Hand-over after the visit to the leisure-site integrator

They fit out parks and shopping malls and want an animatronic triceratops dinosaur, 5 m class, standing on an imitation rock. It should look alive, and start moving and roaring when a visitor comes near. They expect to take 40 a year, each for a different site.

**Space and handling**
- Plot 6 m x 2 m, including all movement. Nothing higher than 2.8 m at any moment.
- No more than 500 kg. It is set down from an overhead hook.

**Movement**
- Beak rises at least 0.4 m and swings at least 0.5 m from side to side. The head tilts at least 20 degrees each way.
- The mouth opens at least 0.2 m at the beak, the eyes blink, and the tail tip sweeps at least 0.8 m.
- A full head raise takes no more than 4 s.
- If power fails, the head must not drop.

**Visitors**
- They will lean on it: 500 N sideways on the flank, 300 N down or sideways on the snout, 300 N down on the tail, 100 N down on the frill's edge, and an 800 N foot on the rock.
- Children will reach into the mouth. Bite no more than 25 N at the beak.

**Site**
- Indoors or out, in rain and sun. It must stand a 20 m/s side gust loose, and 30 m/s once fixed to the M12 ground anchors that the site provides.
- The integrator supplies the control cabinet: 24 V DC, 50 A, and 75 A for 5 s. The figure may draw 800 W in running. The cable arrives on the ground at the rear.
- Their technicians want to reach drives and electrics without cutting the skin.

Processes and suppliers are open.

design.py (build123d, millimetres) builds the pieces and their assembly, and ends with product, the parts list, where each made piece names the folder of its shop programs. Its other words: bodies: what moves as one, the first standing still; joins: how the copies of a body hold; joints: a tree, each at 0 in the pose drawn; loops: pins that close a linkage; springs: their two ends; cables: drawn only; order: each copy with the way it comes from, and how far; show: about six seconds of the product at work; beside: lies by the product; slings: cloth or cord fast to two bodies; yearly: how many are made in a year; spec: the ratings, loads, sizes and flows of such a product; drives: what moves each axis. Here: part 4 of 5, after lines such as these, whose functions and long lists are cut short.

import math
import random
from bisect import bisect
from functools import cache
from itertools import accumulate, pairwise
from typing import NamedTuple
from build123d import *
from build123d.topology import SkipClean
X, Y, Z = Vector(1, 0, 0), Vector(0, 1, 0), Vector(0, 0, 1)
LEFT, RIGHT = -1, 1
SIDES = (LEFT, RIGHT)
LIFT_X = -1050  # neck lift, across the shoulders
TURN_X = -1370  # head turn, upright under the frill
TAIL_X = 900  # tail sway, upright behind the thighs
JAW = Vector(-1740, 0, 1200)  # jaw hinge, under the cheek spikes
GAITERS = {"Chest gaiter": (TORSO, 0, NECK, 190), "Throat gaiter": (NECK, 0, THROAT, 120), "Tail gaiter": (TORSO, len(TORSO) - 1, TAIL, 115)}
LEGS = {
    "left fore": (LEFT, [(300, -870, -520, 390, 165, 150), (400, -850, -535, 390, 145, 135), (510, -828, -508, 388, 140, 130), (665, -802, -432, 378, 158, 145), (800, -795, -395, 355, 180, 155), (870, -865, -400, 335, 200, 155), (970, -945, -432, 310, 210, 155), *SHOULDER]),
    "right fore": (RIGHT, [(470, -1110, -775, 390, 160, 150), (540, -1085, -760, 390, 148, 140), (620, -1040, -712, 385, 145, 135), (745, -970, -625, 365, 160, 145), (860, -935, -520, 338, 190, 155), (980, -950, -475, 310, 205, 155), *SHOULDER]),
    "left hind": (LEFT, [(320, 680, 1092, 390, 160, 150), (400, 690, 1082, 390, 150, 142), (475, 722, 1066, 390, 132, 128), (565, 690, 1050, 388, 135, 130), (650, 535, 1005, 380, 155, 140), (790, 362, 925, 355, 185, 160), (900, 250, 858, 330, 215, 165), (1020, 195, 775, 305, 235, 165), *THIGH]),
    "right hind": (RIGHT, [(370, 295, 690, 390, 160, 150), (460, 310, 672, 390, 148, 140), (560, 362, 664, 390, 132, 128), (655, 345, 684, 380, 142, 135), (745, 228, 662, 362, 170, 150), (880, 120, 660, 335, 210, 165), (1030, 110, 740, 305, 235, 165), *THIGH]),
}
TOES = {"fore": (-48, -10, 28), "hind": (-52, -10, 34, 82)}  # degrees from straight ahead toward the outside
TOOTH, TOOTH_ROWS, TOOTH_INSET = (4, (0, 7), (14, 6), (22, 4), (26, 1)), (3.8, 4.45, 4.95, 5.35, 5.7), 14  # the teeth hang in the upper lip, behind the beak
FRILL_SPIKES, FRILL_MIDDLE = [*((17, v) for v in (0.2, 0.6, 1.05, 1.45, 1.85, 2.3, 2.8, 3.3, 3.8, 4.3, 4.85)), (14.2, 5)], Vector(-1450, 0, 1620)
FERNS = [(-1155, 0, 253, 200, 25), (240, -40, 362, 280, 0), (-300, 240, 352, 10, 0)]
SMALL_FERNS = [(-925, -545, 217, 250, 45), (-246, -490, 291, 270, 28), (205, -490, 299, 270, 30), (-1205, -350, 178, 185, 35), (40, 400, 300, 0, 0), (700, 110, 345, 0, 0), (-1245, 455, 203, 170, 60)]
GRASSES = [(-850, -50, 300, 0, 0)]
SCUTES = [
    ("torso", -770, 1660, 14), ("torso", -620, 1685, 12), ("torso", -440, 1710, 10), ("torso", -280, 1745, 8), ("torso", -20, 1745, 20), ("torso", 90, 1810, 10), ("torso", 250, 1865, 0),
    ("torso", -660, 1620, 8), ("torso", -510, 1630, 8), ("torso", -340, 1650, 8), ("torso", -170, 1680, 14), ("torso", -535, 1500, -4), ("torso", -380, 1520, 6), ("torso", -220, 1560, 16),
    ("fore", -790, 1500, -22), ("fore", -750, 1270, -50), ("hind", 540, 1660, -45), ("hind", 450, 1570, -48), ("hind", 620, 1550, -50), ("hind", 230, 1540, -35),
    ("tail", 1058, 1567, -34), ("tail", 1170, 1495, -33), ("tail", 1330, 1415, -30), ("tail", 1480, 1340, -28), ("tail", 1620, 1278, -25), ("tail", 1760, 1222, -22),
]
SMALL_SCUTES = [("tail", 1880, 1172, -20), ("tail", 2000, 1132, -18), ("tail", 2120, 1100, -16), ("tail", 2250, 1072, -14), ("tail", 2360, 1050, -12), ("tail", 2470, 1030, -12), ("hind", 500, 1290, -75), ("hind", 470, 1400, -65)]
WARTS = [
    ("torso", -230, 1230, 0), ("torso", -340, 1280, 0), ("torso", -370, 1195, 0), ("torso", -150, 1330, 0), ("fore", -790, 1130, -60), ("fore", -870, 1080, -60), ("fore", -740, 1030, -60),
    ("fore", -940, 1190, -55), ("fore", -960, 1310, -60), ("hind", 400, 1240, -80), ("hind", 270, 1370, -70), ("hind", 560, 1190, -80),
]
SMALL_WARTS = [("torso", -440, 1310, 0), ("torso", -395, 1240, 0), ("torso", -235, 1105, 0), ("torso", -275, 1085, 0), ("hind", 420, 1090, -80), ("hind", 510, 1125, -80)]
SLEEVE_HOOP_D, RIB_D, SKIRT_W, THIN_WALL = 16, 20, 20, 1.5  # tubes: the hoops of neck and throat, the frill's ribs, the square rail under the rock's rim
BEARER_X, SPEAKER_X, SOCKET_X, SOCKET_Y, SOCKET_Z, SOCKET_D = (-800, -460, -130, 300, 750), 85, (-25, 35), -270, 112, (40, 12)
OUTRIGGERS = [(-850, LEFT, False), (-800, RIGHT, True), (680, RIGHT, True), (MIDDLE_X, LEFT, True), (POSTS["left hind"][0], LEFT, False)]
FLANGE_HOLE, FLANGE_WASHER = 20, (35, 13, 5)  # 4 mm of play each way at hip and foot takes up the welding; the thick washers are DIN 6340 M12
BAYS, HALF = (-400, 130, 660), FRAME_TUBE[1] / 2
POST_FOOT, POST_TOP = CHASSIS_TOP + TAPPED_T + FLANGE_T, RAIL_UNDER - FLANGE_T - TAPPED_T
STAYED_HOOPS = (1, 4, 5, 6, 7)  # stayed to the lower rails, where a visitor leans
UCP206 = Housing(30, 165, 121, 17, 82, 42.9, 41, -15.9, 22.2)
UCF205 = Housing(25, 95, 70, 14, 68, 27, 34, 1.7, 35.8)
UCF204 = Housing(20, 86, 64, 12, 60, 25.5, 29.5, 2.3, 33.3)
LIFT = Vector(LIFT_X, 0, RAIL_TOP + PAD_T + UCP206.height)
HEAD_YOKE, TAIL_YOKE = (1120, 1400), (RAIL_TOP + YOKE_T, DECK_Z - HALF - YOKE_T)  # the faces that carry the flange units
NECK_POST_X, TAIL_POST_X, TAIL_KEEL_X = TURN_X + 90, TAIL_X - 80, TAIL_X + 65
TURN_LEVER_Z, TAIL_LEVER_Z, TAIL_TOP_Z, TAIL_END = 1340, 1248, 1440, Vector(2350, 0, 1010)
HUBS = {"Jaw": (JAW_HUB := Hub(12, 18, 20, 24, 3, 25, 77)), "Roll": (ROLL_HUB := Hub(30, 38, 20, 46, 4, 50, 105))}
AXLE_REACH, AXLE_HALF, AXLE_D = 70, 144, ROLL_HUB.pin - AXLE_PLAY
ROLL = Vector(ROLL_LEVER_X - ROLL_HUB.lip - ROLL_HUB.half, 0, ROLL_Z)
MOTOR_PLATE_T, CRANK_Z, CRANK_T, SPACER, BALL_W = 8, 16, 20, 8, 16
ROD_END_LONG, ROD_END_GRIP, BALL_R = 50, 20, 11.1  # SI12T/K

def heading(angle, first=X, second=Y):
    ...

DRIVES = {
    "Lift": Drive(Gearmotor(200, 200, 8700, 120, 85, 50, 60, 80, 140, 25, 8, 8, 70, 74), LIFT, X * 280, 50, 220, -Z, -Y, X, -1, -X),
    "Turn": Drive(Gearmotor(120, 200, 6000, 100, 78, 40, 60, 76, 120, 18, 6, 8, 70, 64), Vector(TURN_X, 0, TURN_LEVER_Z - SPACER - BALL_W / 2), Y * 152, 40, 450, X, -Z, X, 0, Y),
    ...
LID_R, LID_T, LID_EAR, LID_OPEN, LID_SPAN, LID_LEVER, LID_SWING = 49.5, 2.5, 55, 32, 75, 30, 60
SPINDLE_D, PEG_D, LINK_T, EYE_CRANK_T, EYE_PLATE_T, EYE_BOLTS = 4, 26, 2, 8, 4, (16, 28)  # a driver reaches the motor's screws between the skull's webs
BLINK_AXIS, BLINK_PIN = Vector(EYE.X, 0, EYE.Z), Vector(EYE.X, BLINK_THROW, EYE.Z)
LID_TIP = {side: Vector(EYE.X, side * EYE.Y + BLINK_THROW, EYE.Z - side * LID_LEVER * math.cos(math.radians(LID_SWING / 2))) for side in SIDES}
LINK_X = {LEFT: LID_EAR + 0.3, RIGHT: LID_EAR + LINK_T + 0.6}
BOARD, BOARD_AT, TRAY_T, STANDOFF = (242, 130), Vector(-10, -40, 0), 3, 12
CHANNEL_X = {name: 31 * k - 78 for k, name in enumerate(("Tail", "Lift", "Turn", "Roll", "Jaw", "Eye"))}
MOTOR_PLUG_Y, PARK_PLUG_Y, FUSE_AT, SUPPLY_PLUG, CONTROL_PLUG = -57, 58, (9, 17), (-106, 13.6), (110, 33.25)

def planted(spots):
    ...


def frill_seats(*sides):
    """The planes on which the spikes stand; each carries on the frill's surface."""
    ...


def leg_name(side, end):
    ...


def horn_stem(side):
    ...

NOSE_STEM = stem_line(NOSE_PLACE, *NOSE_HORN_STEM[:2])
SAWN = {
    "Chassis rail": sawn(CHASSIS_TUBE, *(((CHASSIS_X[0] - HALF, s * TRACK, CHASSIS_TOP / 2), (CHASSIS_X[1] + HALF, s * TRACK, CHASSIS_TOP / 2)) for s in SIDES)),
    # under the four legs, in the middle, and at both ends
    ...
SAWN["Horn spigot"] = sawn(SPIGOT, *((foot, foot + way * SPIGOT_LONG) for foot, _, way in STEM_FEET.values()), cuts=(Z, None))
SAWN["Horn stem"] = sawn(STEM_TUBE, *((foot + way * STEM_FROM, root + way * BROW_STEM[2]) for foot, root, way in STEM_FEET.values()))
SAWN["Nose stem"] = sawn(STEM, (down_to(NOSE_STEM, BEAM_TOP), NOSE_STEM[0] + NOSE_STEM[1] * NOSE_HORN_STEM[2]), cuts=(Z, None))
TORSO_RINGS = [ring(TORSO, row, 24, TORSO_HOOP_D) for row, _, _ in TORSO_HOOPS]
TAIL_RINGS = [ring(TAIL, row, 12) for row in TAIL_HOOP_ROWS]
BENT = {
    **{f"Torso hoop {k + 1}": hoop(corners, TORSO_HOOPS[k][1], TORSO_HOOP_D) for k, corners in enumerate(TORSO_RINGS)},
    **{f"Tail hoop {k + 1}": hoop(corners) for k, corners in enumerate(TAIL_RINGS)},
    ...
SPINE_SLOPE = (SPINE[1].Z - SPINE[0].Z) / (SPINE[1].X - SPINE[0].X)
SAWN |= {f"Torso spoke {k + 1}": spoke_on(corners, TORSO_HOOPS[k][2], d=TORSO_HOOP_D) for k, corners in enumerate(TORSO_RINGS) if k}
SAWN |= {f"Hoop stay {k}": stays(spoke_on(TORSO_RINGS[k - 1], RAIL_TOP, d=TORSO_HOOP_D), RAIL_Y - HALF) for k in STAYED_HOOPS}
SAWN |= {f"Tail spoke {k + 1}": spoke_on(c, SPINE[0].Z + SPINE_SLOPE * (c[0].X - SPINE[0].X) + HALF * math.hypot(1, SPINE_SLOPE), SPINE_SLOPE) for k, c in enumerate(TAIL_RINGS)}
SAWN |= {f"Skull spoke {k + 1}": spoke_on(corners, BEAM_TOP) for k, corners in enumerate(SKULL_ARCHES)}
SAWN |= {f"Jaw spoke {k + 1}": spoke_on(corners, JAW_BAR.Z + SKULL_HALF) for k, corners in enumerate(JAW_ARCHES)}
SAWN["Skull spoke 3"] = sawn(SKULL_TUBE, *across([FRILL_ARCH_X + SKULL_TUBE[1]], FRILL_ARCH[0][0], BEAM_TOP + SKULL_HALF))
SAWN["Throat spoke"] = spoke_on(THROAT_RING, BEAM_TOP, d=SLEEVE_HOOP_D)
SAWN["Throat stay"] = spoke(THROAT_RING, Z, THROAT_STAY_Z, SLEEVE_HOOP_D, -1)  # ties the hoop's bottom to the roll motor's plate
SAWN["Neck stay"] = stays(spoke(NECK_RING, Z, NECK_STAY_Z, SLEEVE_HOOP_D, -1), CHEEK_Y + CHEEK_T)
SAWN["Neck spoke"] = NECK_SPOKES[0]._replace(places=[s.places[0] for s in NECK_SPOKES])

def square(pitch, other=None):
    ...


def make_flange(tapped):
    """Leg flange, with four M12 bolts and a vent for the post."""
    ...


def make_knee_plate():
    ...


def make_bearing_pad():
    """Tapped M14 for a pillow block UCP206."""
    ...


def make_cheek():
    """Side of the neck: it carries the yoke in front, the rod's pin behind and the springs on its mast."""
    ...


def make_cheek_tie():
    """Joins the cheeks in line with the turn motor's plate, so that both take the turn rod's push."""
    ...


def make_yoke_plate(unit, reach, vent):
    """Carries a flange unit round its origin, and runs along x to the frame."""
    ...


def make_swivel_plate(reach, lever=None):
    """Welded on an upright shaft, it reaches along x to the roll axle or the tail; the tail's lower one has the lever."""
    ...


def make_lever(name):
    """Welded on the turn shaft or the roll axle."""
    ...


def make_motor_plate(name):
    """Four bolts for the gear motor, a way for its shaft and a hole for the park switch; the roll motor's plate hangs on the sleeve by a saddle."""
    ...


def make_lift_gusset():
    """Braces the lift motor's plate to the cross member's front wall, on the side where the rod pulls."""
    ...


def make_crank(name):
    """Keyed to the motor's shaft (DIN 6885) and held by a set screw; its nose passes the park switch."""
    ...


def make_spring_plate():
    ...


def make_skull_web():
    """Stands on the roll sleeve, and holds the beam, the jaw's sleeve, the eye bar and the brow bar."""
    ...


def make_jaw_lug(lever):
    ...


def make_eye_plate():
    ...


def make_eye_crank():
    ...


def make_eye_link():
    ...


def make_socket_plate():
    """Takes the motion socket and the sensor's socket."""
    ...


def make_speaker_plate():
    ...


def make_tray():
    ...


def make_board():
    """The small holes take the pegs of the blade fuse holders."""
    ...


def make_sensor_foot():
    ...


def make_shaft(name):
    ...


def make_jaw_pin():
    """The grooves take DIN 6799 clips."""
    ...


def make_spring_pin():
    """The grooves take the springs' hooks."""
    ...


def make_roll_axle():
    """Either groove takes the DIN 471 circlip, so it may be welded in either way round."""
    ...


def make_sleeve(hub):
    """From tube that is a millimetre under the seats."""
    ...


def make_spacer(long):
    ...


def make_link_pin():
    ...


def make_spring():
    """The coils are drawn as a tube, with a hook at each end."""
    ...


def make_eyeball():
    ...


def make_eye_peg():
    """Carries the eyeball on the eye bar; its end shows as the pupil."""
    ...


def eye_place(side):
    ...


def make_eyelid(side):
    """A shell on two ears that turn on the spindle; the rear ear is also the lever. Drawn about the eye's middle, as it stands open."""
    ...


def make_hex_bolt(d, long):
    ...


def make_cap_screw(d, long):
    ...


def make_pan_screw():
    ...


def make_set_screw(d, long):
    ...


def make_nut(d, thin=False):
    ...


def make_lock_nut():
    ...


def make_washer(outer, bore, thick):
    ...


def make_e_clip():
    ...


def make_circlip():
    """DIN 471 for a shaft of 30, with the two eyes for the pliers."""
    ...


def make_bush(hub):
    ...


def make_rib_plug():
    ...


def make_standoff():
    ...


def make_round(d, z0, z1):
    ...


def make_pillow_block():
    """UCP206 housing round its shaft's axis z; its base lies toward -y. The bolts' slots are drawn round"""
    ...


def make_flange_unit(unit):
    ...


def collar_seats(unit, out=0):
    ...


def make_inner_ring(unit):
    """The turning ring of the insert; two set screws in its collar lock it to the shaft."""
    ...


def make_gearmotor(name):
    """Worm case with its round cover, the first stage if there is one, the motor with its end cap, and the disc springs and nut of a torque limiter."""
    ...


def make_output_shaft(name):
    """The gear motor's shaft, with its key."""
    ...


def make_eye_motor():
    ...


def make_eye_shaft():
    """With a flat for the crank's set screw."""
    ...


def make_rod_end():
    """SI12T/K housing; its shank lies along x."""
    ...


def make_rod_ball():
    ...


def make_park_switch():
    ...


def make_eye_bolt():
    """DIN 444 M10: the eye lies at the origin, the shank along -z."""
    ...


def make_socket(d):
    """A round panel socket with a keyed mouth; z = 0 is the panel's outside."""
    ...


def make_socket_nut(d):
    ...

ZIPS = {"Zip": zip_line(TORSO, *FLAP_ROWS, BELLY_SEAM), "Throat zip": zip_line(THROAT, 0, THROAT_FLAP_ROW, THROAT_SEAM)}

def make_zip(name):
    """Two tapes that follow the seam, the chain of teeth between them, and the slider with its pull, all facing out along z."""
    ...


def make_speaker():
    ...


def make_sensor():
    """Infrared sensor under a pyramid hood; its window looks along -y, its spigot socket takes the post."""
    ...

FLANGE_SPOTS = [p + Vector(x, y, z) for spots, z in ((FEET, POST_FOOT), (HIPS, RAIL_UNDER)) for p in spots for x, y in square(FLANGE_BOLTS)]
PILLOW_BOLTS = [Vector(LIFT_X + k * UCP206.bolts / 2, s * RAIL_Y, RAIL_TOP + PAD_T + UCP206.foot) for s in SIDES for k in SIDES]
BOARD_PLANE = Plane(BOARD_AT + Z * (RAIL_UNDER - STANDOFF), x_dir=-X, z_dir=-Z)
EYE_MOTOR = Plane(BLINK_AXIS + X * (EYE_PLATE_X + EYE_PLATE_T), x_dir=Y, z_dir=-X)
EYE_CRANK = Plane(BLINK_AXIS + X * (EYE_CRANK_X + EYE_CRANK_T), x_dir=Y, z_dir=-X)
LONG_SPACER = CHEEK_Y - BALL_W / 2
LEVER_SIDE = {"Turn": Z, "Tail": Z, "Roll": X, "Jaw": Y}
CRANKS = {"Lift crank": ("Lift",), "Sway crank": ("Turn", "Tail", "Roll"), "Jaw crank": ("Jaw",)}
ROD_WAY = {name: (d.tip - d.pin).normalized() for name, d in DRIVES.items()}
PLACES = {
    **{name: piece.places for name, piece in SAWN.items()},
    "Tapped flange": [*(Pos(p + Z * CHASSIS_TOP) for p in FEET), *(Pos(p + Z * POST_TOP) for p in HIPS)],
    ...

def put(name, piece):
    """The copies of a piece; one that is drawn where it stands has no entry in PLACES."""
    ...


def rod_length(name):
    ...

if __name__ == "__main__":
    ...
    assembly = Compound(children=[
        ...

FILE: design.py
        *put("Tapped flange", make_flange(True)),  # Tapped flange
        *put("Flange", make_flange(False)),  # Flange
        *put("Knee plate", make_knee_plate()),  # Knee plate
        *put("Bearing pad", make_bearing_pad()),  # Bearing pad
        *put("Cheek", make_cheek()),  # Cheek
        *put("Cheek tie", make_cheek_tie()),  # Cheek tie
        *put("Head yoke plate", make_yoke_plate(UCF205, NECK_POST_X - TURN_X + 38, NECK_POST_X - TURN_X)),  # Head yoke plate
        *put("Tail yoke plate", make_yoke_plate(UCF204, TAIL_X - BAYS[2], TAIL_X - TAIL_POST_X)),  # Tail yoke plate
        *put("Swivel plate", make_swivel_plate(95)),  # Swivel plate
        *put("Axle plate", make_swivel_plate(AXLE_REACH)),  # Axle plate
        *put("Turn lever", make_lever("Turn")),  # Turn lever
        *put("Roll lever", make_lever("Roll")),  # Roll lever
        *put("Tail lever", make_swivel_plate(95, DRIVES["Tail"].lever)),  # Tail lever
        *put("Lift motor plate", make_motor_plate("Lift")),  # Lift motor plate
        *put("Lift gusset", make_lift_gusset()),  # Lift gusset
        *put("Turn motor plate", make_motor_plate("Turn")),  # Turn motor plate
        *put("Tail motor plate", make_motor_plate("Tail")),  # Tail motor plate
        *put("Roll motor plate", make_motor_plate("Roll")),  # Roll motor plate
        *put("Jaw motor plate", make_motor_plate("Jaw")),  # Jaw motor plate
        *put("Lift crank", make_crank("Lift")),  # Lift crank
        *put("Sway crank", make_crank("Tail")),  # Sway crank
        *put("Jaw crank", make_crank("Jaw")),  # Jaw crank
        *put("Spring plate", make_spring_plate()),  # Spring plate
        *put("Skull web", make_skull_web()),  # Skull web
        *put("Jaw lug", make_jaw_lug(False)),  # Jaw lug
        *put("Jaw lever", make_jaw_lug(True)),  # Jaw lever
        *put("Eye plate", make_eye_plate()),  # Eye plate
        *put("Eye crank", make_eye_crank()),  # Eye crank
        *put("Eye link", make_eye_link()),  # Eye link
        *put("Socket plate", make_socket_plate()),  # Socket plate
        *put("Speaker plate", make_speaker_plate()),  # Speaker plate
        *put("Tray", make_tray()),  # Tray
        *put("Sensor foot", make_sensor_foot()),  # Sensor foot
        *put("Lift shaft", make_shaft("Lift")),  # Lift shaft
        *put("Turn shaft", make_shaft("Turn")),  # Turn shaft
        *put("Tail shaft", make_shaft("Tail")),  # Tail shaft
        *put("Jaw pin", make_jaw_pin()),  # Jaw pin
        *put("Spring pin", make_spring_pin()),  # Spring pin
        *put("Roll axle", make_roll_axle()),  # Roll axle
        *put("Jaw sleeve", make_sleeve(JAW_HUB)),  # Jaw sleeve
        *put("Roll sleeve", make_sleeve(ROLL_HUB)),  # Roll sleeve
        *put("Spacer", make_spacer(SPACER)),  # Spacer
        *put("Long spacer", make_spacer(LONG_SPACER)),  # Long spacer
        *put("Link pin", make_link_pin()),  # Link pin
        *put("Balance spring", make_spring()),  # Balance spring
        *put("Eyeball", make_eyeball()),  # Eyeball
        *put("Eye peg", make_eye_peg()),  # Eye peg
        *put("Eyelid left", make_eyelid(LEFT)),  # Eyelid left
        *put("Eyelid right", make_eyelid(RIGHT)),  # Eyelid right
        *put("Relay board", make_board()),  # Relay board

        *put("Lift gearmotor", make_gearmotor("Lift")),  # Lift gearmotor
        *put("Lift output", make_output_shaft("Lift")),  # Lift output
        *put("Lift rod", make_round(12, -rod_length("Lift"), 0)),  # Lift rod
        *put("Turn gearmotor", make_gearmotor("Turn")),  # Turn gearmotor
        *put("Turn output", make_output_shaft("Turn")),  # Turn output
        *put("Turn rod", make_round(12, -rod_length("Turn"), 0)),  # Turn rod
        *put("Tail gearmotor", make_gearmotor("Tail")),  # Tail gearmotor
        *put("Tail output", make_output_shaft("Tail")),  # Tail output
        *put("Tail rod", make_round(12, -rod_length("Tail"), 0)),  # Tail rod
        *put("Roll gearmotor", make_gearmotor("Roll")),  # Roll gearmotor
        *put("Roll output", make_output_shaft("Roll")),  # Roll output
        *put("Roll rod", make_round(12, -rod_length("Roll"), 0)),  # Roll rod
        *put("Jaw gearmotor", make_gearmotor("Jaw")),  # Jaw gearmotor
        *put("Jaw output", make_output_shaft("Jaw")),  # Jaw output
        *put("Jaw rod", make_round(12, -rod_length("Jaw"), 0)),  # Jaw rod
        *put("Eye gearmotor", make_eye_motor()),  # Eye gearmotor
        *put("Eye output", make_eye_shaft()),  # Eye output
        *put("Pillow block", make_pillow_block()),  # Pillow block
        *put("Pillow ring", make_inner_ring(UCP206)),  # Pillow ring
        *put("Turn bearing", make_flange_unit(UCF205)),  # Turn bearing
        *put("Turn ring", make_inner_ring(UCF205)),  # Turn ring
        *put("Tail bearing", make_flange_unit(UCF204)),  # Tail bearing
        *put("Tail ring", make_inner_ring(UCF204)),  # Tail ring
        *put("Rod end", make_rod_end()),  # Rod end
        *put("Rod ball", make_rod_ball()),  # Rod ball
        *put("Jaw bush", make_bush(JAW_HUB)),  # Jaw bush
        *put("Roll bush", make_bush(ROLL_HUB)),  # Roll bush
        *put("Roll clip", make_circlip()),  # Roll clip
        *put("Park switch", make_park_switch()),  # Park switch
        *put("Eye bolt", make_eye_bolt()),  # Eye bolt
        *put("Spindle", make_round(SPINDLE_D, 0, 2 * LID_EAR)),  # Spindle
        *put("Motion socket", make_socket(SOCKET_D[0])),  # Motion socket
        *put("Motion socket nut", make_socket_nut(SOCKET_D[0])),  # Motion socket nut
        *put("Sensor socket", make_socket(SOCKET_D[1])),  # Sensor socket
        *put("Sensor socket nut", make_socket_nut(SOCKET_D[1])),  # Sensor socket nut
        *put("Zip", make_zip("Zip")),  # Zip
        *put("Throat zip", make_zip("Throat zip")),  # Throat zip
        *put("Rib plug", make_rib_plug()),  # Rib plug
        *put("Speaker", make_speaker()),  # Speaker
        *put("Sensor", make_sensor()),  # Sensor
        *put("Flange bolt", make_hex_bolt(12, 25)),  # Flange bolt
        *put("Flange washer", make_washer(*FLANGE_WASHER)),  # Flange washer
        *put("Lifting plug", make_set_screw(16, 16)),  # Lifting plug
        *put("Pillow bolt", make_hex_bolt(14, 35)),  # Pillow bolt
        *put("Pillow washer", make_washer(28, 15, 2.5)),  # Pillow washer
        *put("Bearing bolt", make_hex_bolt(10, 35)),  # Bearing bolt
        *put("Bearing nut", make_nut(10)),  # Bearing nut
        *put("Motor bolt", make_hex_bolt(8, 20)),  # Motor bolt
        *put("Speaker bolt", make_hex_bolt(8, 12)),  # Speaker bolt
        *put("Jaw motor bolt", make_hex_bolt(6, 20)),  # Jaw motor bolt
        *put("Rocker bolt", make_hex_bolt(12, 90)),  # Rocker bolt
        *put("Crank pin", make_cap_screw(12, 40)),  # Crank pin
        *put("Lever pin", make_cap_screw(12, 50)),  # Lever pin
        *put("Eye motor screw", make_cap_screw(4, 10)),  # Eye motor screw
        *put("Crank set screw", make_set_screw(6, 12)),  # Crank set screw
        *put("Collar screw", make_set_screw(6, 6)),  # Collar screw
        *put("Eye set screw", make_set_screw(4, 6)),  # Eye set screw
        *put("Lock nut", make_lock_nut()),  # Lock nut
        *put("Rod nut", make_nut(12, thin=True)),  # Rod nut
        *put("Park switch nut", make_nut(12, thin=True)),  # Park switch nut
        *put("Eye bolt nut", make_nut(10)),  # Eye bolt nut
        *put("Jaw clip", make_e_clip()),  # Jaw clip
        *put("Standoff", make_standoff()),  # Standoff
        *put("Board screw", make_pan_screw()),  # Board screw
    ])


# ================================================================ product
def every(*names):
    return [f"{name}-{k + 1}" for name in names for k in range(len(PLACES.get(name, [0])))]


def some(name, *numbers):
    return [f"{name}-{k}" for k in numbers]


def both(*names):
    return [f"{name} {side}-1" for name in names for side in ("left", "right")]


def named(start):
    """The copies of all sawn or bent pieces whose name starts so."""
    return every(*(name for name in (*SAWN, *BENT) if name.startswith(start)))


def made(material, finish, *names):
    return {name: {"folder": name.lower().replace(" ", "_"), "material": material, "finish": finish} for name in names}


def bought(what, finish, material, grams=None, *threads):
    return {"bought": what, "finish": finish, "material": material, **({"grams": grams} if grams else {}), **({"threads": list(threads)} if threads else {})}


def thread(male, d, pitch, start, end):
    return {"male": male, "d": d, "pitch": pitch, "from": start, "to": end}


OLIVE, PRIMER, ZINC, IVORY = "#7d8a3e rubber", "#7a3b2a paint", "zinc steel", "#e2dcc0 paint"
PITCH = {4: 0.7, 6: 1, 8: 1.25}
UNITS = {name: f"worm gear motor 24 V DC {d.motor.watts} W, size {d.motor.worm}, {d.motor.ratio}:1, IP65, with thermal cut-out" + f" and torque limiter {d.motor.slips} N m" * bool(d.motor.slips) for name, d in DRIVES.items()}
UNITS["Eye"] = "gear motor 24 V DC 10 W, 50 rpm, IP65, with thermal cut-out and park contact"
HOUSINGS = {"Pillow block": ("Pillow ring", "pillow block bearing UCP206", 1100, UCP206), "Turn bearing": ("Turn ring", "flange bearing UCF205", 700, UCF205), "Tail bearing": ("Tail ring", "flange bearing UCF204", 500, UCF204)}
WELDED_PLATES = [
    "Tapped flange", "Flange", "Knee plate", "Bearing pad", "Cheek", "Cheek tie", "Head yoke plate", "Tail yoke plate", "Swivel plate", "Axle plate", "Turn lever", "Roll lever", "Tail lever", *(f"{name} motor plate" for name in DRIVES),
    "Lift gusset", "Spring plate", "Skull web", "Jaw lug", "Jaw lever", "Eye plate", "Socket plate", "Speaker plate", "Tray",
]
PIECES = {
    **made("foam", OLIVE, "Flank left", "Flank right", "Skull skin left", "Skull skin right", *(f"{leg.capitalize()} leg {half}" for leg in LEGS for half in ("outside", "inside"))),
    **made("foam", "#939143 rubber", "Tail skin left", "Tail skin right"),
    **made("foam", "#b79a50 rubber", *(f"{part} skin {side}" for part in ("Neck", "Throat", "Jaw") for side in ("left", "right")), "Throat flap", "Throat panel"),
    **made("fabric", "#b79a50 rubber", "Chest gaiter", "Throat gaiter"),
    **made("fabric", "#939143 rubber", "Tail gaiter"),
    **made("foam", "#dccfae rubber", "Chest panel", "Belly flap", "Groin panel"),
    **made("foam", IVORY, "Brow horn", "Nose horn", "Cheek spike", "Frill spike", "Tooth"),
    **made("foam", "#b9b993 rubber", "Toenail"),
    **made("foam", "#4d5548 rubber", "Scute", "Small scute"),
    **made("foam", "#8f9650 rubber", "Wart", "Small wart"),
    **made("foam", "#b5605c rubber", "Tongue", "Palate", "Mouth floor", "Cheek web", "Gullet"),
    **made("foam", "#7f942c rubber", "Rock"),
    **made("plywood", "plywood", "Deck board"),
    **made("mild steel S235", PRIMER, *SAWN, *BENT, *WELDED_PLATES, "Lift shaft", "Turn shaft", "Tail shaft", "Spring pin", "Jaw sleeve", "Roll sleeve"),
    **made("structural steel S355", PRIMER, "Roll axle"),
    **made("steel C45", ZINC, *CRANKS),
    **made("mild steel S235", "#7d8a3e paint", *(name for name in BENT if name.startswith("Frill")), "Lifting post front", "Lifting post rear"),
    **made("mild steel S235", ZINC, "Horn stem", "Spike wire", "Eye crank", "Spacer", "Long spacer"),
    **made("mild steel S235", "black paint", "Sensor post", "Sensor foot", "Skirt rail left", "Skirt rail right", "Anchor foot", "Foot pad"),
    **made("stainless steel 304", "stainless steel 304", "Jaw pin", "Eye link"),
    **made("phosphor bronze", "phosphor bronze", "Link pin"),
    **made("spring steel", "spring steel", "Balance spring"),
    # All resin is a heat-resistant grade, which keeps its shape to 100 degrees
    **made("resin", "#d98c1c paint", "Eyeball"),
    **made("resin", "black paint", "Eye peg"),
    **made("resin", "#4d5548 paint", "Eyelid left", "Eyelid right"),
    **made("FR4", "green plastic", "Relay board"),
    **{name: bought(f"artificial {name.lower()}", colour, "PVC", grams) | {"flexible": True} for name, colour, grams in (("Fern", "#4f9a28 plastic", 160), ("Small fern", "#6aae2c plastic", 90), ("Grass", "#5a2a22 plastic", 60))},
    **{f"{name} gearmotor": bought(UNITS[name], "#4a6b8a paint", "aluminium A380", d.motor.grams, *(thread(False, d.motor.bolt, PITCH[d.motor.bolt], (x, y, 0), (x, y, -16)) for x, y in square(d.motor.bolts))) for name, d in DRIVES.items()},
    **{f"{name} output": bought(UNITS[name], "steel C45", "steel C45") for name in DRIVES},
    "Eye gearmotor": bought(UNITS["Eye"], ZINC, "mild steel S235", 440, *(thread(False, 4, PITCH[4], (x, y, 0), (x, y, -8)) for x, y in square(*EYE_BOLTS))),
    "Eye output": bought(UNITS["Eye"], "steel C45", "steel C45"),
    **{name: bought(what, "#2f6b4a paint", "cast iron", grams) for name, (_, what, grams, _) in HOUSINGS.items()},
    **{inner: bought(what, "bearing steel 100Cr6", "bearing steel 100Cr6", None, *(thread(False, 6, 1, a.origin, b.origin) for a, b in zip(collar_seats(unit, unit.ring / 2), collar_seats(unit, unit.bore / 2)))) for inner, what, _, unit in HOUSINGS.values()},
    **{f"{name} bush": bought(f"oil-filled flanged bush ISO 2795 {hub.pin} x {hub.seat} x {hub.long}", "phosphor bronze", "sintered bronze") for name, hub in HUBS.items()},
    "Roll clip": bought("circlip DIN 471 30 x 1.5", "blackened steel", "spring steel") | {"flexible": True},
    "Rod end": bought("rod end bearing SI12T/K", ZINC, "steel C45", 85, thread(False, 12, 1.75, (ROD_END_LONG, 0, 0), (ROD_END_LONG - ROD_END_GRIP - 4, 0, 0))),
    "Rod ball": bought("rod end bearing SI12T/K", "chrome", "bearing steel 100Cr6", 25),
    "Park switch": bought("inductive proximity switch M12, flush, PNP, 24 V 10 mA, 4 mm range", "chrome", "brass C360", 30, thread(True, 12, 1, (0, 0, CRANK_Z - 1.5), (0, 0, -38))),
    "Eye bolt": bought("eye bolt DIN 444 M10 x 130", ZINC, "bolt steel 23MnB4", 95, thread(True, 10, 1.5, (0, 0, -15), (0, 0, -130))),
    "Spindle": bought(f"ground stainless rod {SPINDLE_D} x {2 * LID_EAR}", "stainless steel 304", "stainless steel 304", 11),
    "Motion socket": bought("keyed panel socket M40, 20 poles, 2 of them 60 A, IP67", "chrome", "zinc", 140, thread(True, SOCKET_D[0], 1.5, (0, 0, 0), (0, 0, -22))),
    "Motion socket nut": bought("socket nut M40 x 1.5", "chrome", "zinc", 15, thread(False, SOCKET_D[0], 1.5, (0, 0, 0), (0, 0, 4))),
    "Sensor socket": bought("keyed panel socket M12, 4 poles, IP67", "chrome", "zinc", 15, thread(True, 12, 1, (0, 0, 0), (0, 0, -22))),
    "Sensor socket nut": bought("socket nut M12 x 1", "chrome", "zinc", 4, thread(False, 12, 1, (0, 0, 0), (0, 0, 4))),
    **{name: bought(f"open-ended zip, size 10, {round((b - a).length / 10) - 1} cm", colour, "fabric", grams) for (name, (a, b, *_)), colour, grams in zip(ZIPS.items(), ("#dccfae plastic", "#b79a50 plastic"), (15, 8))},
    "Flange washer": bought("hardened thick washer DIN 6340 M12", ZINC, "steel C45", 33),
    "Rib plug": bought(f"ribbed end plug for tube {RIB_D} x {THIN_WALL}", "black plastic", "LDPE", 2),
    "Speaker": bought("active outdoor speaker 24 V 40 W with sound player", "black plastic", "ABS", 1600),
    "Sensor": bought("passive infrared sensor 24 V 0.5 W, IP65", "black plastic", "ABS", 110),
    **{name: {"bought": size} for name, size in {
        **{f"{name} rod": f"ROD M12x{rod_length(name)}" for name in DRIVES},
        "Flange bolt": "ISO4017 M12x25", "Pillow bolt": "ISO4017 M14x35", "Pillow washer": "ISO7089 M14", "Bearing bolt": "ISO4017 M10x35", "Bearing nut": "ISO4032 M10", "Motor bolt": "ISO4017 M8x20", "Speaker bolt": "ISO4017 M8x12",
        "Jaw motor bolt": "ISO4017 M6x20", "Rocker bolt": "ISO4017 M12x90", "Crank pin": "ISO4762 M12x40", "Lever pin": "ISO4762 M12x50", "Eye motor screw": "ISO4762 M4x10",
        "Crank set screw": "ISO4026 M6x12", "Collar screw": "ISO4026 M6x6", "Eye set screw": "ISO4026 M4x6", "Lock nut": "ISO7040 M12", "Rod nut": "ISO4035 M12", "Park switch nut": "ISO4035 M12x1", "Eye bolt nut": "ISO4032 M10",
        "Lifting plug": "ISO4026 M16x16", "Jaw clip": "DIN6799 9", "Standoff": f"STANDOFF M3x{STANDOFF}", "Board screw": "ISO7045 M3x6",
    }.items()},
}


class Kit(NamedTuple):
    """The copies that make up one crank drive."""

    motor: list
    bolts: list
    switch: list
    crank: list
    rod: list
    lever: list


def kit(k, name, crank):
    """crank: output, crank, set screw, spacer, pin, ball; rod: rod, two nuts, two ends; lever: spacers, pin, nut, ball."""
    lever = [*every("Long spacer"), "Rocker bolt-1"] if name == "Lift" else [f"Spacer-{k + len(LEVER_SIDE)}", f"Lever pin-{k - 1}"]
    return Kit(
        [f"{name} gearmotor-1"],
        every("Jaw motor bolt") if name == "Jaw" else some("Motor bolt", *range(4 * k - 3, 4 * k + 1)),
        [f"Park switch-{k}", *some("Park switch nut", 2 * k - 1, 2 * k)],
        [f"{name} output-1", crank, f"Crank set screw-{k}", f"Spacer-{k}", f"Crank pin-{k}", f"Rod ball-{2 * k - 1}"],
        [f"{name} rod-1", *some("Rod nut", 2 * k - 1, 2 * k), *some("Rod end", 2 * k - 1, 2 * k)],
        [*lever, f"Lock nut-{k}", f"Rod ball-{2 * k}"],
    )


KITS = {name: kit(k + 1, name, crank) for k, (name, crank) in enumerate(zip(DRIVES, every(*CRANKS)))}
# Drive: the body that carries its motor, the body that carries its lever. The roll motor hangs under the head, and weighs against horns and frill
LINKS = {"Lift": ("frame", "neck"), "Turn": ("neck", "swivel"), "Tail": ("frame", "tail"), "Roll": ("head", "swivel"), "Jaw": ("head", "jaw")}
SIDE_NAME = {LEFT: "left", RIGHT: "right"}
# Each glued-on scute and wart, with the skin that it sits on and the way it faces
STUCK = [
    (f"{name}-{k + 1}", {"torso": f"Flank {SIDE_NAME[side]}-1", "tail": f"Tail skin {SIDE_NAME[side]}-1"}.get(on, f"{leg_name(side, on).capitalize()} leg outside-1"), Plane(PLACES[name][k]).z_dir)
    for name, spots in (("Scute", SCUTES), ("Small scute", SMALL_SCUTES), ("Wart", WARTS), ("Small wart", SMALL_WARTS))
    for k, (side, on) in enumerate((side, spot[0]) for side in SIDES for spot in spots)
]
STUCK += [(copy, f"{leg.capitalize()} leg {'outside' if toe > 0 else 'inside'}-1", Plane(at).z_dir) for copy, at, (leg, toe) in zip(every("Toenail"), PLACES["Toenail"], ((leg, toe) for leg in LEGS for toe in TOES[leg.split()[1]]))]
STUCK += [(copy, f"Skull skin {'left' if at.position.Y < 0 else 'right'}-1", Plane(at).z_dir) for name in ("Frill spike", "Cheek spike") for copy, at in zip(every(name), PLACES[name])]


def stuck_on(part):
    return [copy for copy, on, _ in STUCK if on.startswith(part)]


def fixed_kit(name):
    return KITS[name].motor + KITS[name].bolts + KITS[name].switch


BODIES = {
    "frame": every("Chassis rail"),
    "neck": [*every("Lift shaft", "Pillow ring", "Cheek", "Cheek tie", "Spring pin", "Neck post", "Head yoke plate", "Turn motor plate", "Neck hoop", "Neck spoke", "Neck stay", "Chest gaiter", "Turn bearing"), *every("Bearing bolt")[:8], *every("Bearing nut")[:8], *every("Collar screw")[:4], *both("Neck skin"), *fixed_kit("Turn"), *KITS["Lift"].lever],
    "swivel": [*every("Turn shaft", "Turn ring", "Turn lever", "Axle plate", "Roll axle", "Roll lever", "Roll clip"), *every("Collar screw")[4:8], *KITS["Turn"].lever, *KITS["Roll"].lever],
    "head": [
        *every("Roll sleeve", "Roll bush", "Roll motor plate", "Skull web", "Brow bar", "Eye bar", "Horn spigot", "Horn stem", "Nose stem", "Jaw sleeve", "Jaw bush", "Jaw motor plate", "Eye plate", "Eye gearmotor", "Eye motor screw"),
        *every("Eyeball", "Eye peg", "Spindle", "Brow horn", "Nose horn", "Palate", "Gullet", "Cheek web", "Spike wire", "Rib plug", "Tooth", "Throat flap", "Throat panel", "Throat zip", "Throat gaiter"), *named("Skull"), *named("Frill"), *named("Throat"),
        *both("Skull skin", "Throat skin"), *stuck_on("Skull"), *fixed_kit("Roll"), *fixed_kit("Jaw"),
    ],
    # The jaw pin floats between its clips, and may turn in the lugs as well as in the bushes
    "jaw": [*named("Jaw"), *every("Jaw lug", "Jaw lever", "Jaw pin", "Jaw clip", "Mouth floor", "Tongue"), *both("Jaw skin"), *KITS["Jaw"].lever],
    "tail": [*(c for c in named("Tail") if c != "Tail post-1"), *every("Tail shaft", "Tail ring", "Tail lever", "Swivel plate"), *every("Collar screw")[8:], *both("Tail skin"), *stuck_on("Tail"), *KITS["Tail"].lever],
    **{f"{name.lower()} crank": KITS[name].crank for name in DRIVES},
    **{f"{name.lower()} rod": KITS[name].rod for name in DRIVES},
    "eye crank": ["Eye output-1", "Eye crank-1", "Eye set screw-1", "Link pin-1"],
    **{f"{word} eye link": [f"Eye link-{k + 1}"] for k, word in enumerate(SIDE_NAME.values())},
    **{f"{word} eyelid": [f"Eyelid {word}-1", f"Link pin-{k + 2}"] for k, word in enumerate(SIDE_NAME.values())},
}


def hinge(name, on, moves, at, axis, *limits):
    return {"name": name, "type": "hinge", "on": on, "moves": moves, "at": at, "axis": axis, **({"range": limits} if limits else {})}


JOINTS = [
    hinge("neck lift", "frame", "neck", LIFT, Y, 0, 20),
    hinge("head turn", "neck", "swivel", (TURN_X, 0, sum(HEAD_YOKE) / 2), Z, -15, 15),
    hinge("head roll", "swivel", "head", ROLL, X, -24, 24),
    hinge("jaw", "head", "jaw", JAW, -Y, 0, 20),
    hinge("tail sway", "frame", "tail", (TAIL_X, 0, sum(TAIL_YOKE) / 2), Z, -15, 15),
    *(hinge(f"{word} eyelid", "head", f"{word} eyelid", eye_place(side).origin, X * -side, 0, LID_SWING) for side, word in SIDE_NAME.items()),
    *(hinge(f"{name.lower()} crank", LINKS[name][0], f"{name.lower()} crank", d.face.origin, d.out) for name, d in DRIVES.items()),
    # The rod ends are balls; each linkage lies in one plane, so they stand as hinges here and in the loops
    *(hinge(f"{name.lower()} rod", f"{name.lower()} crank", f"{name.lower()} rod", d.pin, d.out) for name, d in DRIVES.items()),
    hinge("eye crank", "head", "eye crank", EYE_MOTOR.origin, X),
    *(hinge(f"{word} eye link", "eye crank", f"{word} eye link", BLINK_PIN + X * (LINK_X[side] + LINK_T / 2), X) for side, word in SIDE_NAME.items()),
]
LOOPS = [
    *({"between": [f"{name.lower()} rod", LINKS[name][1]], "at": d.tip, "axis": d.out} for name, d in DRIVES.items()),
    *({"between": [f"{word} eye link", f"{word} eyelid"], "at": LID_TIP[side] + X * (LINK_X[side] + LINK_T / 2), "axis": X} for side, word in SIDE_NAME.items()),
]


def mesh(how, these, those):
    """Joins each of these to each of those."""
    return [[a, b, how] for a in these for b in those]


def pair(how, these, those):
    return [[a, b, how] for a, b in zip(these, those, strict=True)]


def struts(*numbers):
    return some("Frame strut", *numbers)


RAILS = {level: every(f"{level} rail") for level in ("Chassis", "Lower", "Upper")}
UPPER_POSTS = [f"{leg.capitalize()} post-1" for leg in LEGS]
LEG_HALVES = {half: [f"{leg.capitalize()} leg {half}-1" for leg in LEGS] for half in ("outside", "inside")}
OUTRIGGER_COPIES, FOOT_COPIES = every("Outrigger"), ["Foot pad-1", *every("Anchor foot"), "Foot pad-2"]
BELLY, DEWLAP, PLANTS = every("Chest panel", "Belly flap", "Groin panel"), every("Throat flap", "Throat panel"), every("Fern", "Small fern", "Grass")
# All welds are MIG fillets or tacks; all glue is contact adhesive, but for epoxy on stems, wires, pegs and pins, and polyurethane under the deck board
# Every screw without a lock nut is set with threadlocker, which isn't listed as a join
JOINS = [
    *mesh("weld", RAILS["Chassis"], every("Chassis cross")),
    *(join for arm, foot, (_, side, *_) in zip(OUTRIGGER_COPIES, FOOT_COPIES, OUTRIGGERS) for join in pair("weld", [arm, arm, foot], [RAILS["Chassis"][side == RIGHT], foot, f"Skirt rail {SIDE_NAME[side]}-1"])),
    both("Skirt rail") + ["weld"],
    ["Outrigger-5", "Tapped flange-3", "weld"],
    *pair("weld", named("Lifting post") * 2, every("Lifting cross") + every("Stringer spine") * 2),
    *pair("weld", every("Rock stud") * 2, [rail for rail in RAILS["Chassis"] for _ in BEARER_X] + every("Rock bearer") * 2),
    *pair("weld", some("Tapped flange", 1, 2, 3, 4) * 2, RAILS["Chassis"] * 2 + some("Chassis cross", 1, 2, 3, 4)),
    *pair("weld", ["Socket plate-1", "Speaker plate-1", "Sensor post-1"], ["Chassis cross-7", "Chassis rail-2", "Sensor foot-1"]),
    *pair("weld", every("Shin post") * 2 + UPPER_POSTS * 2, some("Flange", 1, 2, 3, 4) + every("Knee plate") * 2 + some("Tapped flange", 5, 6, 7, 8)),
    *mesh("weld", RAILS["Lower"], [*struts(1, 2, 3, 4, 5), *named("Torso spoke")[:2]]),
    *mesh("weld", RAILS["Upper"], [*every("Lifting cross"), *struts(6), *named("Torso spoke")[2:]]),
    *(join for k in (0, 1) for join in mesh("weld", [RAILS["Lower"][k], RAILS["Upper"][k]], [*struts(7 + 3 * k, 8 + 3 * k, 9 + 3 * k), *some("Frame brace", 1 + 2 * k, 2 + 2 * k)])),
    *pair("weld", some("Flange", 5, 6, 7, 8) * 2 + every("Bearing pad"), RAILS["Lower"] * 2 + struts(4, 4, 5, 5) + RAILS["Lower"]),
    *pair("weld", every("Lift motor plate", "Tail motor plate", "Tray") * 2 + every("Tail yoke plate", "Spring plate"), struts(1, 3, 1, 4, 5, 2, 3, 6) + ["Lifting cross-1"]),
    *mesh("weld", ["Lift gusset-1"], ["Lift motor plate-1", *struts(4)]),
    *mesh("weld", ["Tail post-1"], every("Tail yoke plate")),
    *pair("weld", named("Torso spoke") + named("Tail spoke") + named("Skull spoke") + named("Jaw spoke"), named("Torso hoop")[1:] + named("Tail hoop") + named("Skull arch") + named("Jaw arch")),
    *(join for k in STAYED_HOOPS for join in pair("weld", every(f"Hoop stay {k}") * 2, RAILS["Lower"] + [f"Torso hoop {k}-1"] * 2)),
    *mesh("weld", named("Torso hoop"), named("Stringer")),
    *mesh("weld", named("Tail hoop"), named("Tail stringer")),
    *mesh("weld", every("Cheek"), every("Lift shaft", "Spring pin", "Neck post", "Cheek tie")),
    *mesh("weld", ["Neck post-1"], every("Head yoke plate")),
    *pair("weld", every("Neck spoke") * 2 + every("Turn motor plate", "Throat spoke"), every("Cheek") + every("Neck hoop") * 2 + ["Cheek-2", "Throat hoop-1"]),
    *pair("weld", every("Neck stay", "Neck stay", "Throat stay", "Throat stay"), every("Cheek", "Neck hoop", "Neck hoop", "Throat hoop", "Roll motor plate")),
    *mesh("weld", ["Turn shaft-1"], every("Turn lever", "Axle plate")),
    *mesh("weld", every("Axle plate"), every("Roll axle", "Roll lever")),
    ["Roll axle-1", "Roll lever-1", "weld"],
    *mesh("weld", ["Skull beam-1"], [*every("Nose stem", "Skull tip tube", "Throat spoke", "Jaw motor plate", "Skull web", "Eye plate"), *named("Skull spoke")]),
    *mesh("weld", ["Roll sleeve-1"], every("Roll motor plate", "Jaw motor plate", "Skull web")),
    *mesh("weld", every("Skull web"), every("Brow bar", "Eye bar", "Jaw sleeve", "Skull keel")),
    *mesh("weld", ["Brow bar-1"], every("Horn spigot")),
    *mesh("weld", every("Skull arch 3", "Frill rim"), named("Frill rib")),
    ["Skull arch 3-1", "Brow bar-1", "weld"],
    *mesh("weld", ["Jaw bar-1"], every("Jaw beam", "Jaw lug", "Jaw lever")),
    *mesh("weld", ["Jaw beam-1"], named("Jaw spoke")),
    *mesh("weld", every("Tail shaft", "Tail keel"), every("Swivel plate", "Tail lever")),
    *mesh("weld", ["Tail spine-1"], ["Tail keel-1", "Tail tip tube-1", *named("Tail spoke")]),
    *(join for name in HUBS for join in mesh("press", [f"{name} sleeve-1"], every(f"{name} bush"))),
    *pair("press", named("Frill rib"), every("Rib plug")),
    # The standoffs are self-clinching: they are pressed into the loose tray from above, and their heads lie flush in it
    *mesh("press", ["Tray-1"], every("Standoff")),
    *pair("glue", every("Eye peg") * 3 + every("Link pin"), every("Eye bar") * 2 + every("Eyeball", "Spindle", "Eye crank") + both("Eyelid")),
    *pair("glue", every("Spike wire") * 2, every("Frill spike") + [half for half in both("Skull skin") for _ in FRILL_SPIKES]),
    *pair("glue", every("Horn stem") * 2 + ["Nose stem-1", "Sensor-1"], every("Horn spigot", "Brow horn", "Nose horn", "Sensor post")),
    *mesh("glue", ["Deck board-1"], every("Rock bearer", "Rock")),
    *mesh("glue", ["Rock-1"], both("Skirt rail") + LEG_HALVES["outside"] + LEG_HALVES["inside"] + PLANTS),
    *(both(part) + ["glue"] for part in ("Flank", "Neck skin", "Throat skin", "Tail skin", "Skull skin", "Jaw skin")),
    *mesh("glue", both("Flank"), named("Torso hoop") + BELLY[::2]),
    # The zips lie on the outside. Their tapes are stitched as well as glued, and part along their teeth to take a flap out
    *pair("glue", every("Zip") * 2, both("Flank") + BELLY[1:2] * 2),
    *pair("glue", every("Throat zip") * 2, both("Throat skin") + DEWLAP[:1] * 2),
    *mesh("glue", DEWLAP[1:], [*both("Throat skin"), *every("Throat gaiter", "Throat hoop")]),
    *(join for name, *ends in (("Chest", "Flank", "Neck skin"), ("Throat", "Neck skin", "Throat skin"), ("Tail", "Flank", "Tail skin")) for join in mesh("glue", every(f"{name} gaiter"), both(*ends))),
    *pair("glue", every("Chest gaiter", "Tail gaiter"), BELLY[::2]),
    *pair("glue", every("Tooth"), [half for half in both("Skull skin") for _ in TOOTH_ROWS]),
    *(join for part, ribs in (("Neck", "Neck hoop"), ("Throat", "Throat hoop"), ("Tail", "Tail stringer top"), ("Skull", "Skull arch"), ("Jaw", "Jaw arch")) for join in mesh("glue", both(f"{part} skin"), named(ribs))),
    *mesh("glue", both("Skull skin"), ["Frill rib middle-1", "Nose horn-1"]),
    *pair("glue", both("Skull skin", "Skull skin", "Skull skin", "Tail skin"), every("Brow horn") + both("Frill rib lower", "Frill rib upper", "Tail stringer")),
    *pair("glue", LEG_HALVES["outside"] * 2 + LEG_HALVES["inside"], LEG_HALVES["inside"] + both("Flank") * 4),
    *mesh("glue", ["Palate-1"], every("Skull beam", "Gullet", "Cheek web")),
    *mesh("glue", ["Mouth floor-1"], ["Tongue-1", *named("Jaw spoke")]),
    *([copy, on, "glue"] for copy, on, _ in STUCK),
]


def step(copies, *moves):
    """Puts copies in; the moves lead from their place outward."""
    return {"put": copies.split(", ") if isinstance(copies, str) else copies, **({"path": moves} if moves else {})}


def group(name, steps, *moves):
    """Builds a group aside, and puts it in."""
    return [{"group": name, "steps": steps}, step("@" + name, *moves)]


def sides(copies, travel, *after):
    """A left and a right copy, each from its own side."""
    return [step(copy, Y * side * travel, *after) for copy, side in zip(copies, SIDES)]


def ribbed(hoop, rod, *moves):
    return group(hoop.lower(), [step(hoop), step(rod, X * 40)], *moves)


def motor_steps(name, *way_out):
    d, k = DRIVES[name], KITS[name]
    return [step([*k.motor, k.crank[0]], d.out * -(CRANK_Z + CRANK_T + 1), *way_out), step(k.bolts, d.out * 30), *group(f"{name.lower()} switch", [step(k.switch[0]), step(k.switch[2], d.out * -45)], d.out * -20), step(k.switch[1], d.out * 15), step(k.crank[1], d.out * 25), step(k.crank[2], d.crank.y_dir * 25), step(k.crank[3], d.out * 15)]


def rod_steps(name, way_in, *way_out, nut_way=()):
    """The rod is set to length aside, and slides in between crank and lever."""
    d, k, along, side = DRIVES[name], KITS[name], ROD_WAY[name], LEVER_SIDE.get(name, -Y)
    aside = [step(k.rod[0]), step(k.rod[1], along * -40), step(k.rod[2], along * 40), step([k.rod[3], k.crank[-1]], along * -40), step([k.rod[4], k.lever[-1]], along * 40)]
    return [*group(f"{name.lower()} rod", aside, way_in, *way_out), step(k.crank[4], d.out * 45), step(k.lever[:-3], way_in), step(k.lever[-3], side * (95 if name == "Lift" else 55)), step(k.lever[-2], side * -25, *nut_way)]


def unit_steps(housing, axis):
    """Two housed bearings slide onto a shaft's journals."""
    return [step([f"{housing}-{k + 1}", f"{HOUSINGS[housing][0]}-{k + 1}"], axis * side * 60) for k, side in enumerate(SIDES)]


def collar_steps(housing):
    """The collars are locked last, when their housings are bolted down."""
    first = 4 * list(HOUSINGS).index(housing)
    return [step(f"Collar screw-{k + 1}", Plane(PLACES["Collar screw"][k]).z_dir * 15) for k in range(first, first + 4)]


def bolt_steps(first):
    """The flange units' bolts are driven from outside the yoke, into nuts that a spanner holds inside."""
    bolts = [step(some("Bearing bolt", *range(k, k + 4)), Z * way * 40) for k, way in ((first, -1), (first + 4, 1))]
    return [*bolts, *(step(f"Bearing nut-{first + k}", Z * (15 if k < 4 else -15), Y * math.copysign(80, PLACES["Bearing nut"][first + k - 1].position.Y)) for k in range(8))]


CHASSIS_STEPS = [
    step("Chassis rail-1"), step(every("Chassis cross"), Z * 100), step("Chassis rail-2", Y * 60),
    step(OUTRIGGER_COPIES, Z * 100), *(step(foot, Y * side * 80) for foot, (_, side, *_) in zip(FOOT_COPIES, OUTRIGGERS)), *(step(copy, Z * 100) for copy in both("Skirt rail")),
    step([*some("Tapped flange", 1, 2, 3, 4), "Speaker plate-1"], Z * 40), step(every("Rock stud"), Z * 40), step(every("Rock bearer"), Z * 40), step("Socket plate-1", X * 40),
    step(every("Motion socket", "Sensor socket"), X * 40), step(every("Motion socket nut", "Sensor socket nut"), X * -40), step("Speaker-1", Z * 40), step(every("Speaker bolt"), Z * 160), step("Deck board-1", Z * 100), step("Rock-1", Z * 500),
]
TORSO_STEPS = [
    step("Lower rail-1"), step(struts(1, 2, 3, 4, 5), Z * 60), step("Lower rail-2", Y * 60), step([*struts(*range(7, 13)), *every("Frame brace")], Z * 420), step(RAILS["Upper"], Z * 60), step([*every("Lifting cross"), *struts(6)], Z * 60),
    step("Lift motor plate-1", Z * -60), step("Lift gusset-1", X * -40), *group("tray", [step("Tray-1"), step(every("Standoff"), Z * 30)], Z * -60), step("Tail motor plate-1", Z * 20, X * 400), step("Spring plate-1", X * -60), step(every("Tail yoke plate"), X * 100), step("Tail post-1", Y * 100),
    *(s for k in (3, 2) for s in ribbed(f"Torso hoop {k}-1", f"Torso spoke {k}-1", Z * 5, X * -800)),
    *(s for k in range(4, 9) for s in ribbed(f"Torso hoop {k}-1", f"Torso spoke {k}-1", Z * 5, X * (1100 - TORSO_RINGS[k - 1][0].X))),
    step("Stringer spine-1", Z * 150), step("Torso hoop 1-1", Z * -20, X * -450), *(step(copy, heading(180 - 45 * k, Y, Z) * 150) for k, copy in enumerate(named("Stringer")) if k != 2),
    *(s for k in STAYED_HOOPS for s in sides(every(f"Hoop stay {k}"), 300)), step(some("Flange", 5, 6, 7, 8), Z * -450), step(every("Bearing pad"), Z * 20, X * -250),
    step(named("Lifting post"), Z * 100), step("Relay board-1", Z * -60), step(every("Board screw"), Z * -30),
    step(some("Eye bolt nut", 1, 2), X * -40), step(every("Eye bolt"), X * -80), step(some("Eye bolt nut", 3, 4), X * 80),
]
JAW_STEPS = [
    step("Jaw bar-1"), step("Jaw beam-1", X * -40), *sides(every("Jaw lug", "Jaw lever"), 40), *(s for k in (2, 1) for s in ribbed(f"Jaw arch {k}-1", f"Jaw spoke {k}-1", Z * 3, X * -330)),
    step("Mouth floor-1", Z * 120), step("Tongue-1", Z * 80),
]
HEAD_STEPS = [
    step("Roll sleeve-1"), step("Roll motor plate-1", Z * -60), step("Jaw motor plate-1", Y * 60), *sides(every("Skull web"), 60), step(every("Skull beam", "Skull keel"), X * -800), step(every("Jaw sleeve", "Eye bar"), Y * 220),
    step("Brow bar-1", X * 40), step(every("Nose stem", "Horn spigot"), Z * 30), step("Skull tip tube-1", Z * 2, X * -300), step("Eye plate-1", X * 100, Z * 100),
    *(s for k in (1, 2) for s in ribbed(f"Skull arch {k}-1", f"Skull spoke {k}-1", Z * 350)), *ribbed("Skull arch 3-1", "Skull spoke 3-1", Z * 350),
    step(named("Frill rib"), X * 60), step("Frill rim-1", Z * -120), *ribbed("Throat hoop-1", "Throat spoke-1", Z * 30, X * 250, Z * -600), step("Throat stay-1", Z * -80),
    *sides(every("Jaw bush"), 40), step("Roll bush-1", X * -25, Z * -150), step("Roll bush-2", X * 40), *(step(copy, Plane(at).z_dir * 30) for copy, at in zip(every("Rib plug"), PLACES["Rib plug"])),
    *motor_steps("Jaw", Y * -105, X * -200, Z * -400), *motor_steps("Roll", Z * -300), step("Palate-1", Z * -60, X * -650), step(every("Gullet", "Cheek web"), Z * -250),
    *group("jaw", JAW_STEPS, Z * -300), step("Jaw pin-1", Y * -190), step(every("Jaw clip"), Z * -40), *rod_steps("Jaw", DRIVES["Jaw"].branch * 28, nut_way=(Z * 100, X * 700)),
    step(every("Eye gearmotor", "Eye output"), X * 40), *(step(copy, X * -22, Y * math.copysign(300, at.position.Y)) for copy, at in zip(every("Eye motor screw"), PLACES["Eye motor screw"])), step("Eye crank-1", X * -14, Y * 300), step("Eye set screw-1", EYE_CRANK.y_dir * 15),
    *sides(every("Eye peg"), 60), *sides(every("Eyeball"), 90), *(step(copy, heading(LID_OPEN + LID_SPAN / 2, Y * side, Z) * 30, Y * side * 120) for copy, side in zip(both("Eyelid"), SIDES)), step(every("Spindle"), X * -120),
    step("Eye link-1", Z * -25, Y * -320), step("Eye link-2", Z * -25, Y * 320), step("Link pin-1", X * -15, Y * 60, Z * 150), step(some("Link pin", 2, 3), X * 25),
]
SWIVEL_STEPS = [
    step("Turn shaft-1"), step("Axle plate-1", Z * -80), step("Axle plate-2", Z * 200), step("Turn lever-1", Z * 80), step("Roll axle-1", X * -70), step("Roll lever-1", X * -240), *unit_steps("Turn bearing", Z),
]
NECK_STEPS = [
    step("Neck post-1"), step("Head yoke plate-1", Z * -40), step("Head yoke plate-2", Z * 40), step("Cheek-2", Y * 40), step("Cheek tie-1", Y * -40), step("Cheek-1", Y * -40), step(every("Lift shaft", "Spring pin"), Y * 300), step("Turn motor plate-1", Y * 40),
    *sides(every("Neck spoke"), 260), step("Neck hoop-1", X * -500), step(every("Neck stay"), X * -200), *unit_steps("Pillow block", Y), *motor_steps("Turn"),
    *group("swivel", SWIVEL_STEPS, X * -200), *bolt_steps(1), *collar_steps("Turn bearing"), *rod_steps("Turn", Y * 45, Z * -18, X * 600),
    *group("head", HEAD_STEPS, X * -700), step("Roll clip-1", X * -15, Z * -80, Y * 400), *rod_steps("Roll", Y * -60, nut_way=(X * -60, Y * -500)),
]
TAIL_STEPS = [
    step("Tail shaft-1"), step("Tail lever-1", Z * -90), step("Swivel plate-1", Z * 120), step("Tail keel-1", X * 80), step("Tail spine-1", X * 40),
    *(s for k, corners in enumerate(TAIL_RINGS) for s in ribbed(f"Tail hoop {k + 1}-1", f"Tail spoke {k + 1}-1", Z * 3, Vector(1, 0, SPINE_SLOPE) * (TAIL_END.X + 60 - corners[0].X))),
    step("Tail tip tube-1", Z * 100), *(step(copy, heading(180 - 90 * k, Y, Z) * 200) for k, copy in enumerate(named("Tail stringer"))), *unit_steps("Tail bearing", Z),
]

FIGURE_STEPS = [
    *TORSO_STEPS,
    *(s for k, leg in enumerate(LEGS) for s in group(f"{leg} post", [step(f"Flange-{k + 1}"), *(step(copy, Z * 40) for copy in (f"Shin post-{k + 1}", f"Knee plate-{k + 1}", UPPER_POSTS[k], f"Tapped flange-{k + 5}"))], Z * -450)),
    *(step(copy, Z * 70, Y * math.copysign(500, at.Y)) for name in ("Flange washer", "Flange bolt") for copy, at in zip(every(name)[16:], FLANGE_SPOTS[16:])), *motor_steps("Lift", Z * -40, X * -400), *motor_steps("Tail", Z * -40),
    *group("neck", NECK_STEPS, Z * 3, X * -800), *(step(copy, Z * 70, Vector(math.copysign(200, at.X - LIFT_X), math.copysign(400, at.Y))) for copy, at in zip(every("Pillow washer", "Pillow bolt"), PILLOW_BOLTS * 2)),
    *collar_steps("Pillow block"), *rod_steps("Lift", heading(-45, X, Z) * 60), *sides(every("Balance spring"), 60),
    *group("tail", TAIL_STEPS, X * 400), *bolt_steps(9), *collar_steps("Tail bearing"), *rod_steps("Tail", Y * -40, Z * 100, X * 160, Y * -400),
    *sides(both("Jaw skin"), 450), step(DEWLAP[1], Z * -300), *(s for part in ("Throat skin", "Neck skin", "Tail skin") for s in sides(both(part), 450)), step(DEWLAP[0], Z * -300),
    step(BELLY[::2], Z * -300), *sides(both("Flank"), 600), step(BELLY[1], Z * -300), *(step(copy, Plane(at).z_dir * 40) for name in ZIPS for copy, at in zip(every(name), PLACES[name])),
    *(step(copy) | {"in_place": "wound"} for copy in every(*GAITERS)),
    *(step(copy, Vector(0, -LEGS[leg][0] * 110, -170), Vector(0, -LEGS[leg][0] * 100, 0)) for copy, leg in zip(LEG_HALVES["inside"], LEGS)),
    *(s for side, half in zip(SIDES, both("Skull skin")) for s in group(f"{SIDE_NAME[side]} skull skin", [step(half), step([copy for copy, at in zip(every("Tooth"), PLACES["Tooth"]) if at.position.Y * side > 0], Z * -40)], Y * side * 600)),
]
ORDER = [
    *CHASSIS_STEPS,
    *group("figure", FIGURE_STEPS, Z * 500), step(every("Lifting plug"), Z * 40),
    *(step(f"Flange {part}-{4 * k + i}", Z * (LEGS[leg][1][0][0] - POST_FOOT + 35), Y * LEGS[leg][0] * 300) for part in ("washer", "bolt") for k, leg in enumerate(LEGS) for i in (1, 2, 3, 4)),
    *(step(copy, Z * 2, Y * LEGS[leg][0] * 400) for copy, leg in zip(LEG_HALVES["outside"], LEGS)),
    *(s for k, side in enumerate(SIDES) for s in (step(f"Horn stem-{k + 1}", horn_stem(side)[1] * 200), step(f"Brow horn-{k + 1}", horn_stem(side)[1] * 200))), step("Nose horn-1", NOSE_STEM[1] * 150),
    *(step(copy, seat.z_dir * 70) for copy, seat in zip(every("Spike wire"), frill_seats(*SIDES))), *(step(copy, way * 80) for copy, _, way in STUCK),
    *(step(copy, plane.z_dir * 40) for copy, plane in zip(PLANTS, planted(FERNS + SMALL_FERNS + GRASSES))),
    *group("sensor", [step("Sensor foot-1"), step("Sensor post-1", Z * 40), step("Sensor-1", Z * 40)], Y * -200),
]


def cable(d, *stretches):
    """A lead through stretches of (body, point, point, ...). A point may carry its direction as three more numbers."""
    stops = [(body, tuple(point)) for body, *points in stretches for point in points]
    spots = [Vector(point[:3]) for _, point in stops]
    ways = [(b - a).normalized() for a, b in pairwise(spots)]
    ways = [come + go for come, go in zip([ways[0], *ways], [*ways, ways[-1]])]
    return {"d": d, "finish": "black rubber", "through": [[body, spot, (Vector(point[3:]) if point[3:] else way).normalized()] for (body, point), spot, way in zip(stops, spots, ways)]}


def plugged(x, y, way=-Z):
    """Where a lead meets a plug of the board."""
    return (*BOARD_PLANE.from_local_coords((x, y, 12)), *way)


def motor_lead(name, d, *stretches):
    start = plugged(CHANNEL_X[name], MOTOR_PLUG_Y)
    if name == "Eye":
        return cable(d, ("frame", start), *stretches, ("head", (*EYE_MOTOR.from_local_coords((0, 0, -98)), *-X)))
    m, face = DRIVES[name].motor, DRIVES[name].face
    return cable(d, ("frame", start), *stretches, (LINKS[name][0], (*face.from_local_coords((m.case / 2 + m.stage + m.motor_long + 8, m.worm, -m.deep / 2)), *-face.x_dir)))


def switch_lead(name, *stretches):
    d = DRIVES[name]
    return cable(5, ("frame", plugged(CHANNEL_X[name], PARK_PLUG_Y)), *stretches, (LINKS[name][0], (*d.face.from_local_coords(d.sensor - Z * 44), *d.out)))


def to_head(lane, z):
    """Forward beside the left cheek, with a slack loop under the lift shaft. Between their ties on the neck's stay and on the throat's spoke the leads hang free
    in a loop of 480, which takes up turn and roll: the ties are never more than 380 apart."""
    y = -88 + 12 * lane
    neck = (-1140, y, 1200, -0.3, 0, 1), (-1126, y, 1325, 0, 0, 1), (-1160, y, 1360, -1, 0, 0)
    loop = (-1335, y - 35, 1220, -1, 0, 0)
    return ("frame", (-260, y, z), (-760, y, 1095), (-930, y, 1150, -1, 0, -0.7)), ("neck", *neck), ("swivel", loop), ("head", (-1480, y, 1408, -1, 0, 0.4))


def up_the_leg(d, lane, *end):
    """From the motion socket up the inner side of the left hind post."""
    run = [(905, -285, 150), (885, -328, 260), (885, -332, 480), (880, -312, 625), (790, -300, 716), (600, -228, 902), (470, -160, 1020)]
    return cable(d, ("frame", (*SOCKET_BACK + Y * lane / 2, *-X), *((x + lane, y, z) for x, y, z in run), *end))
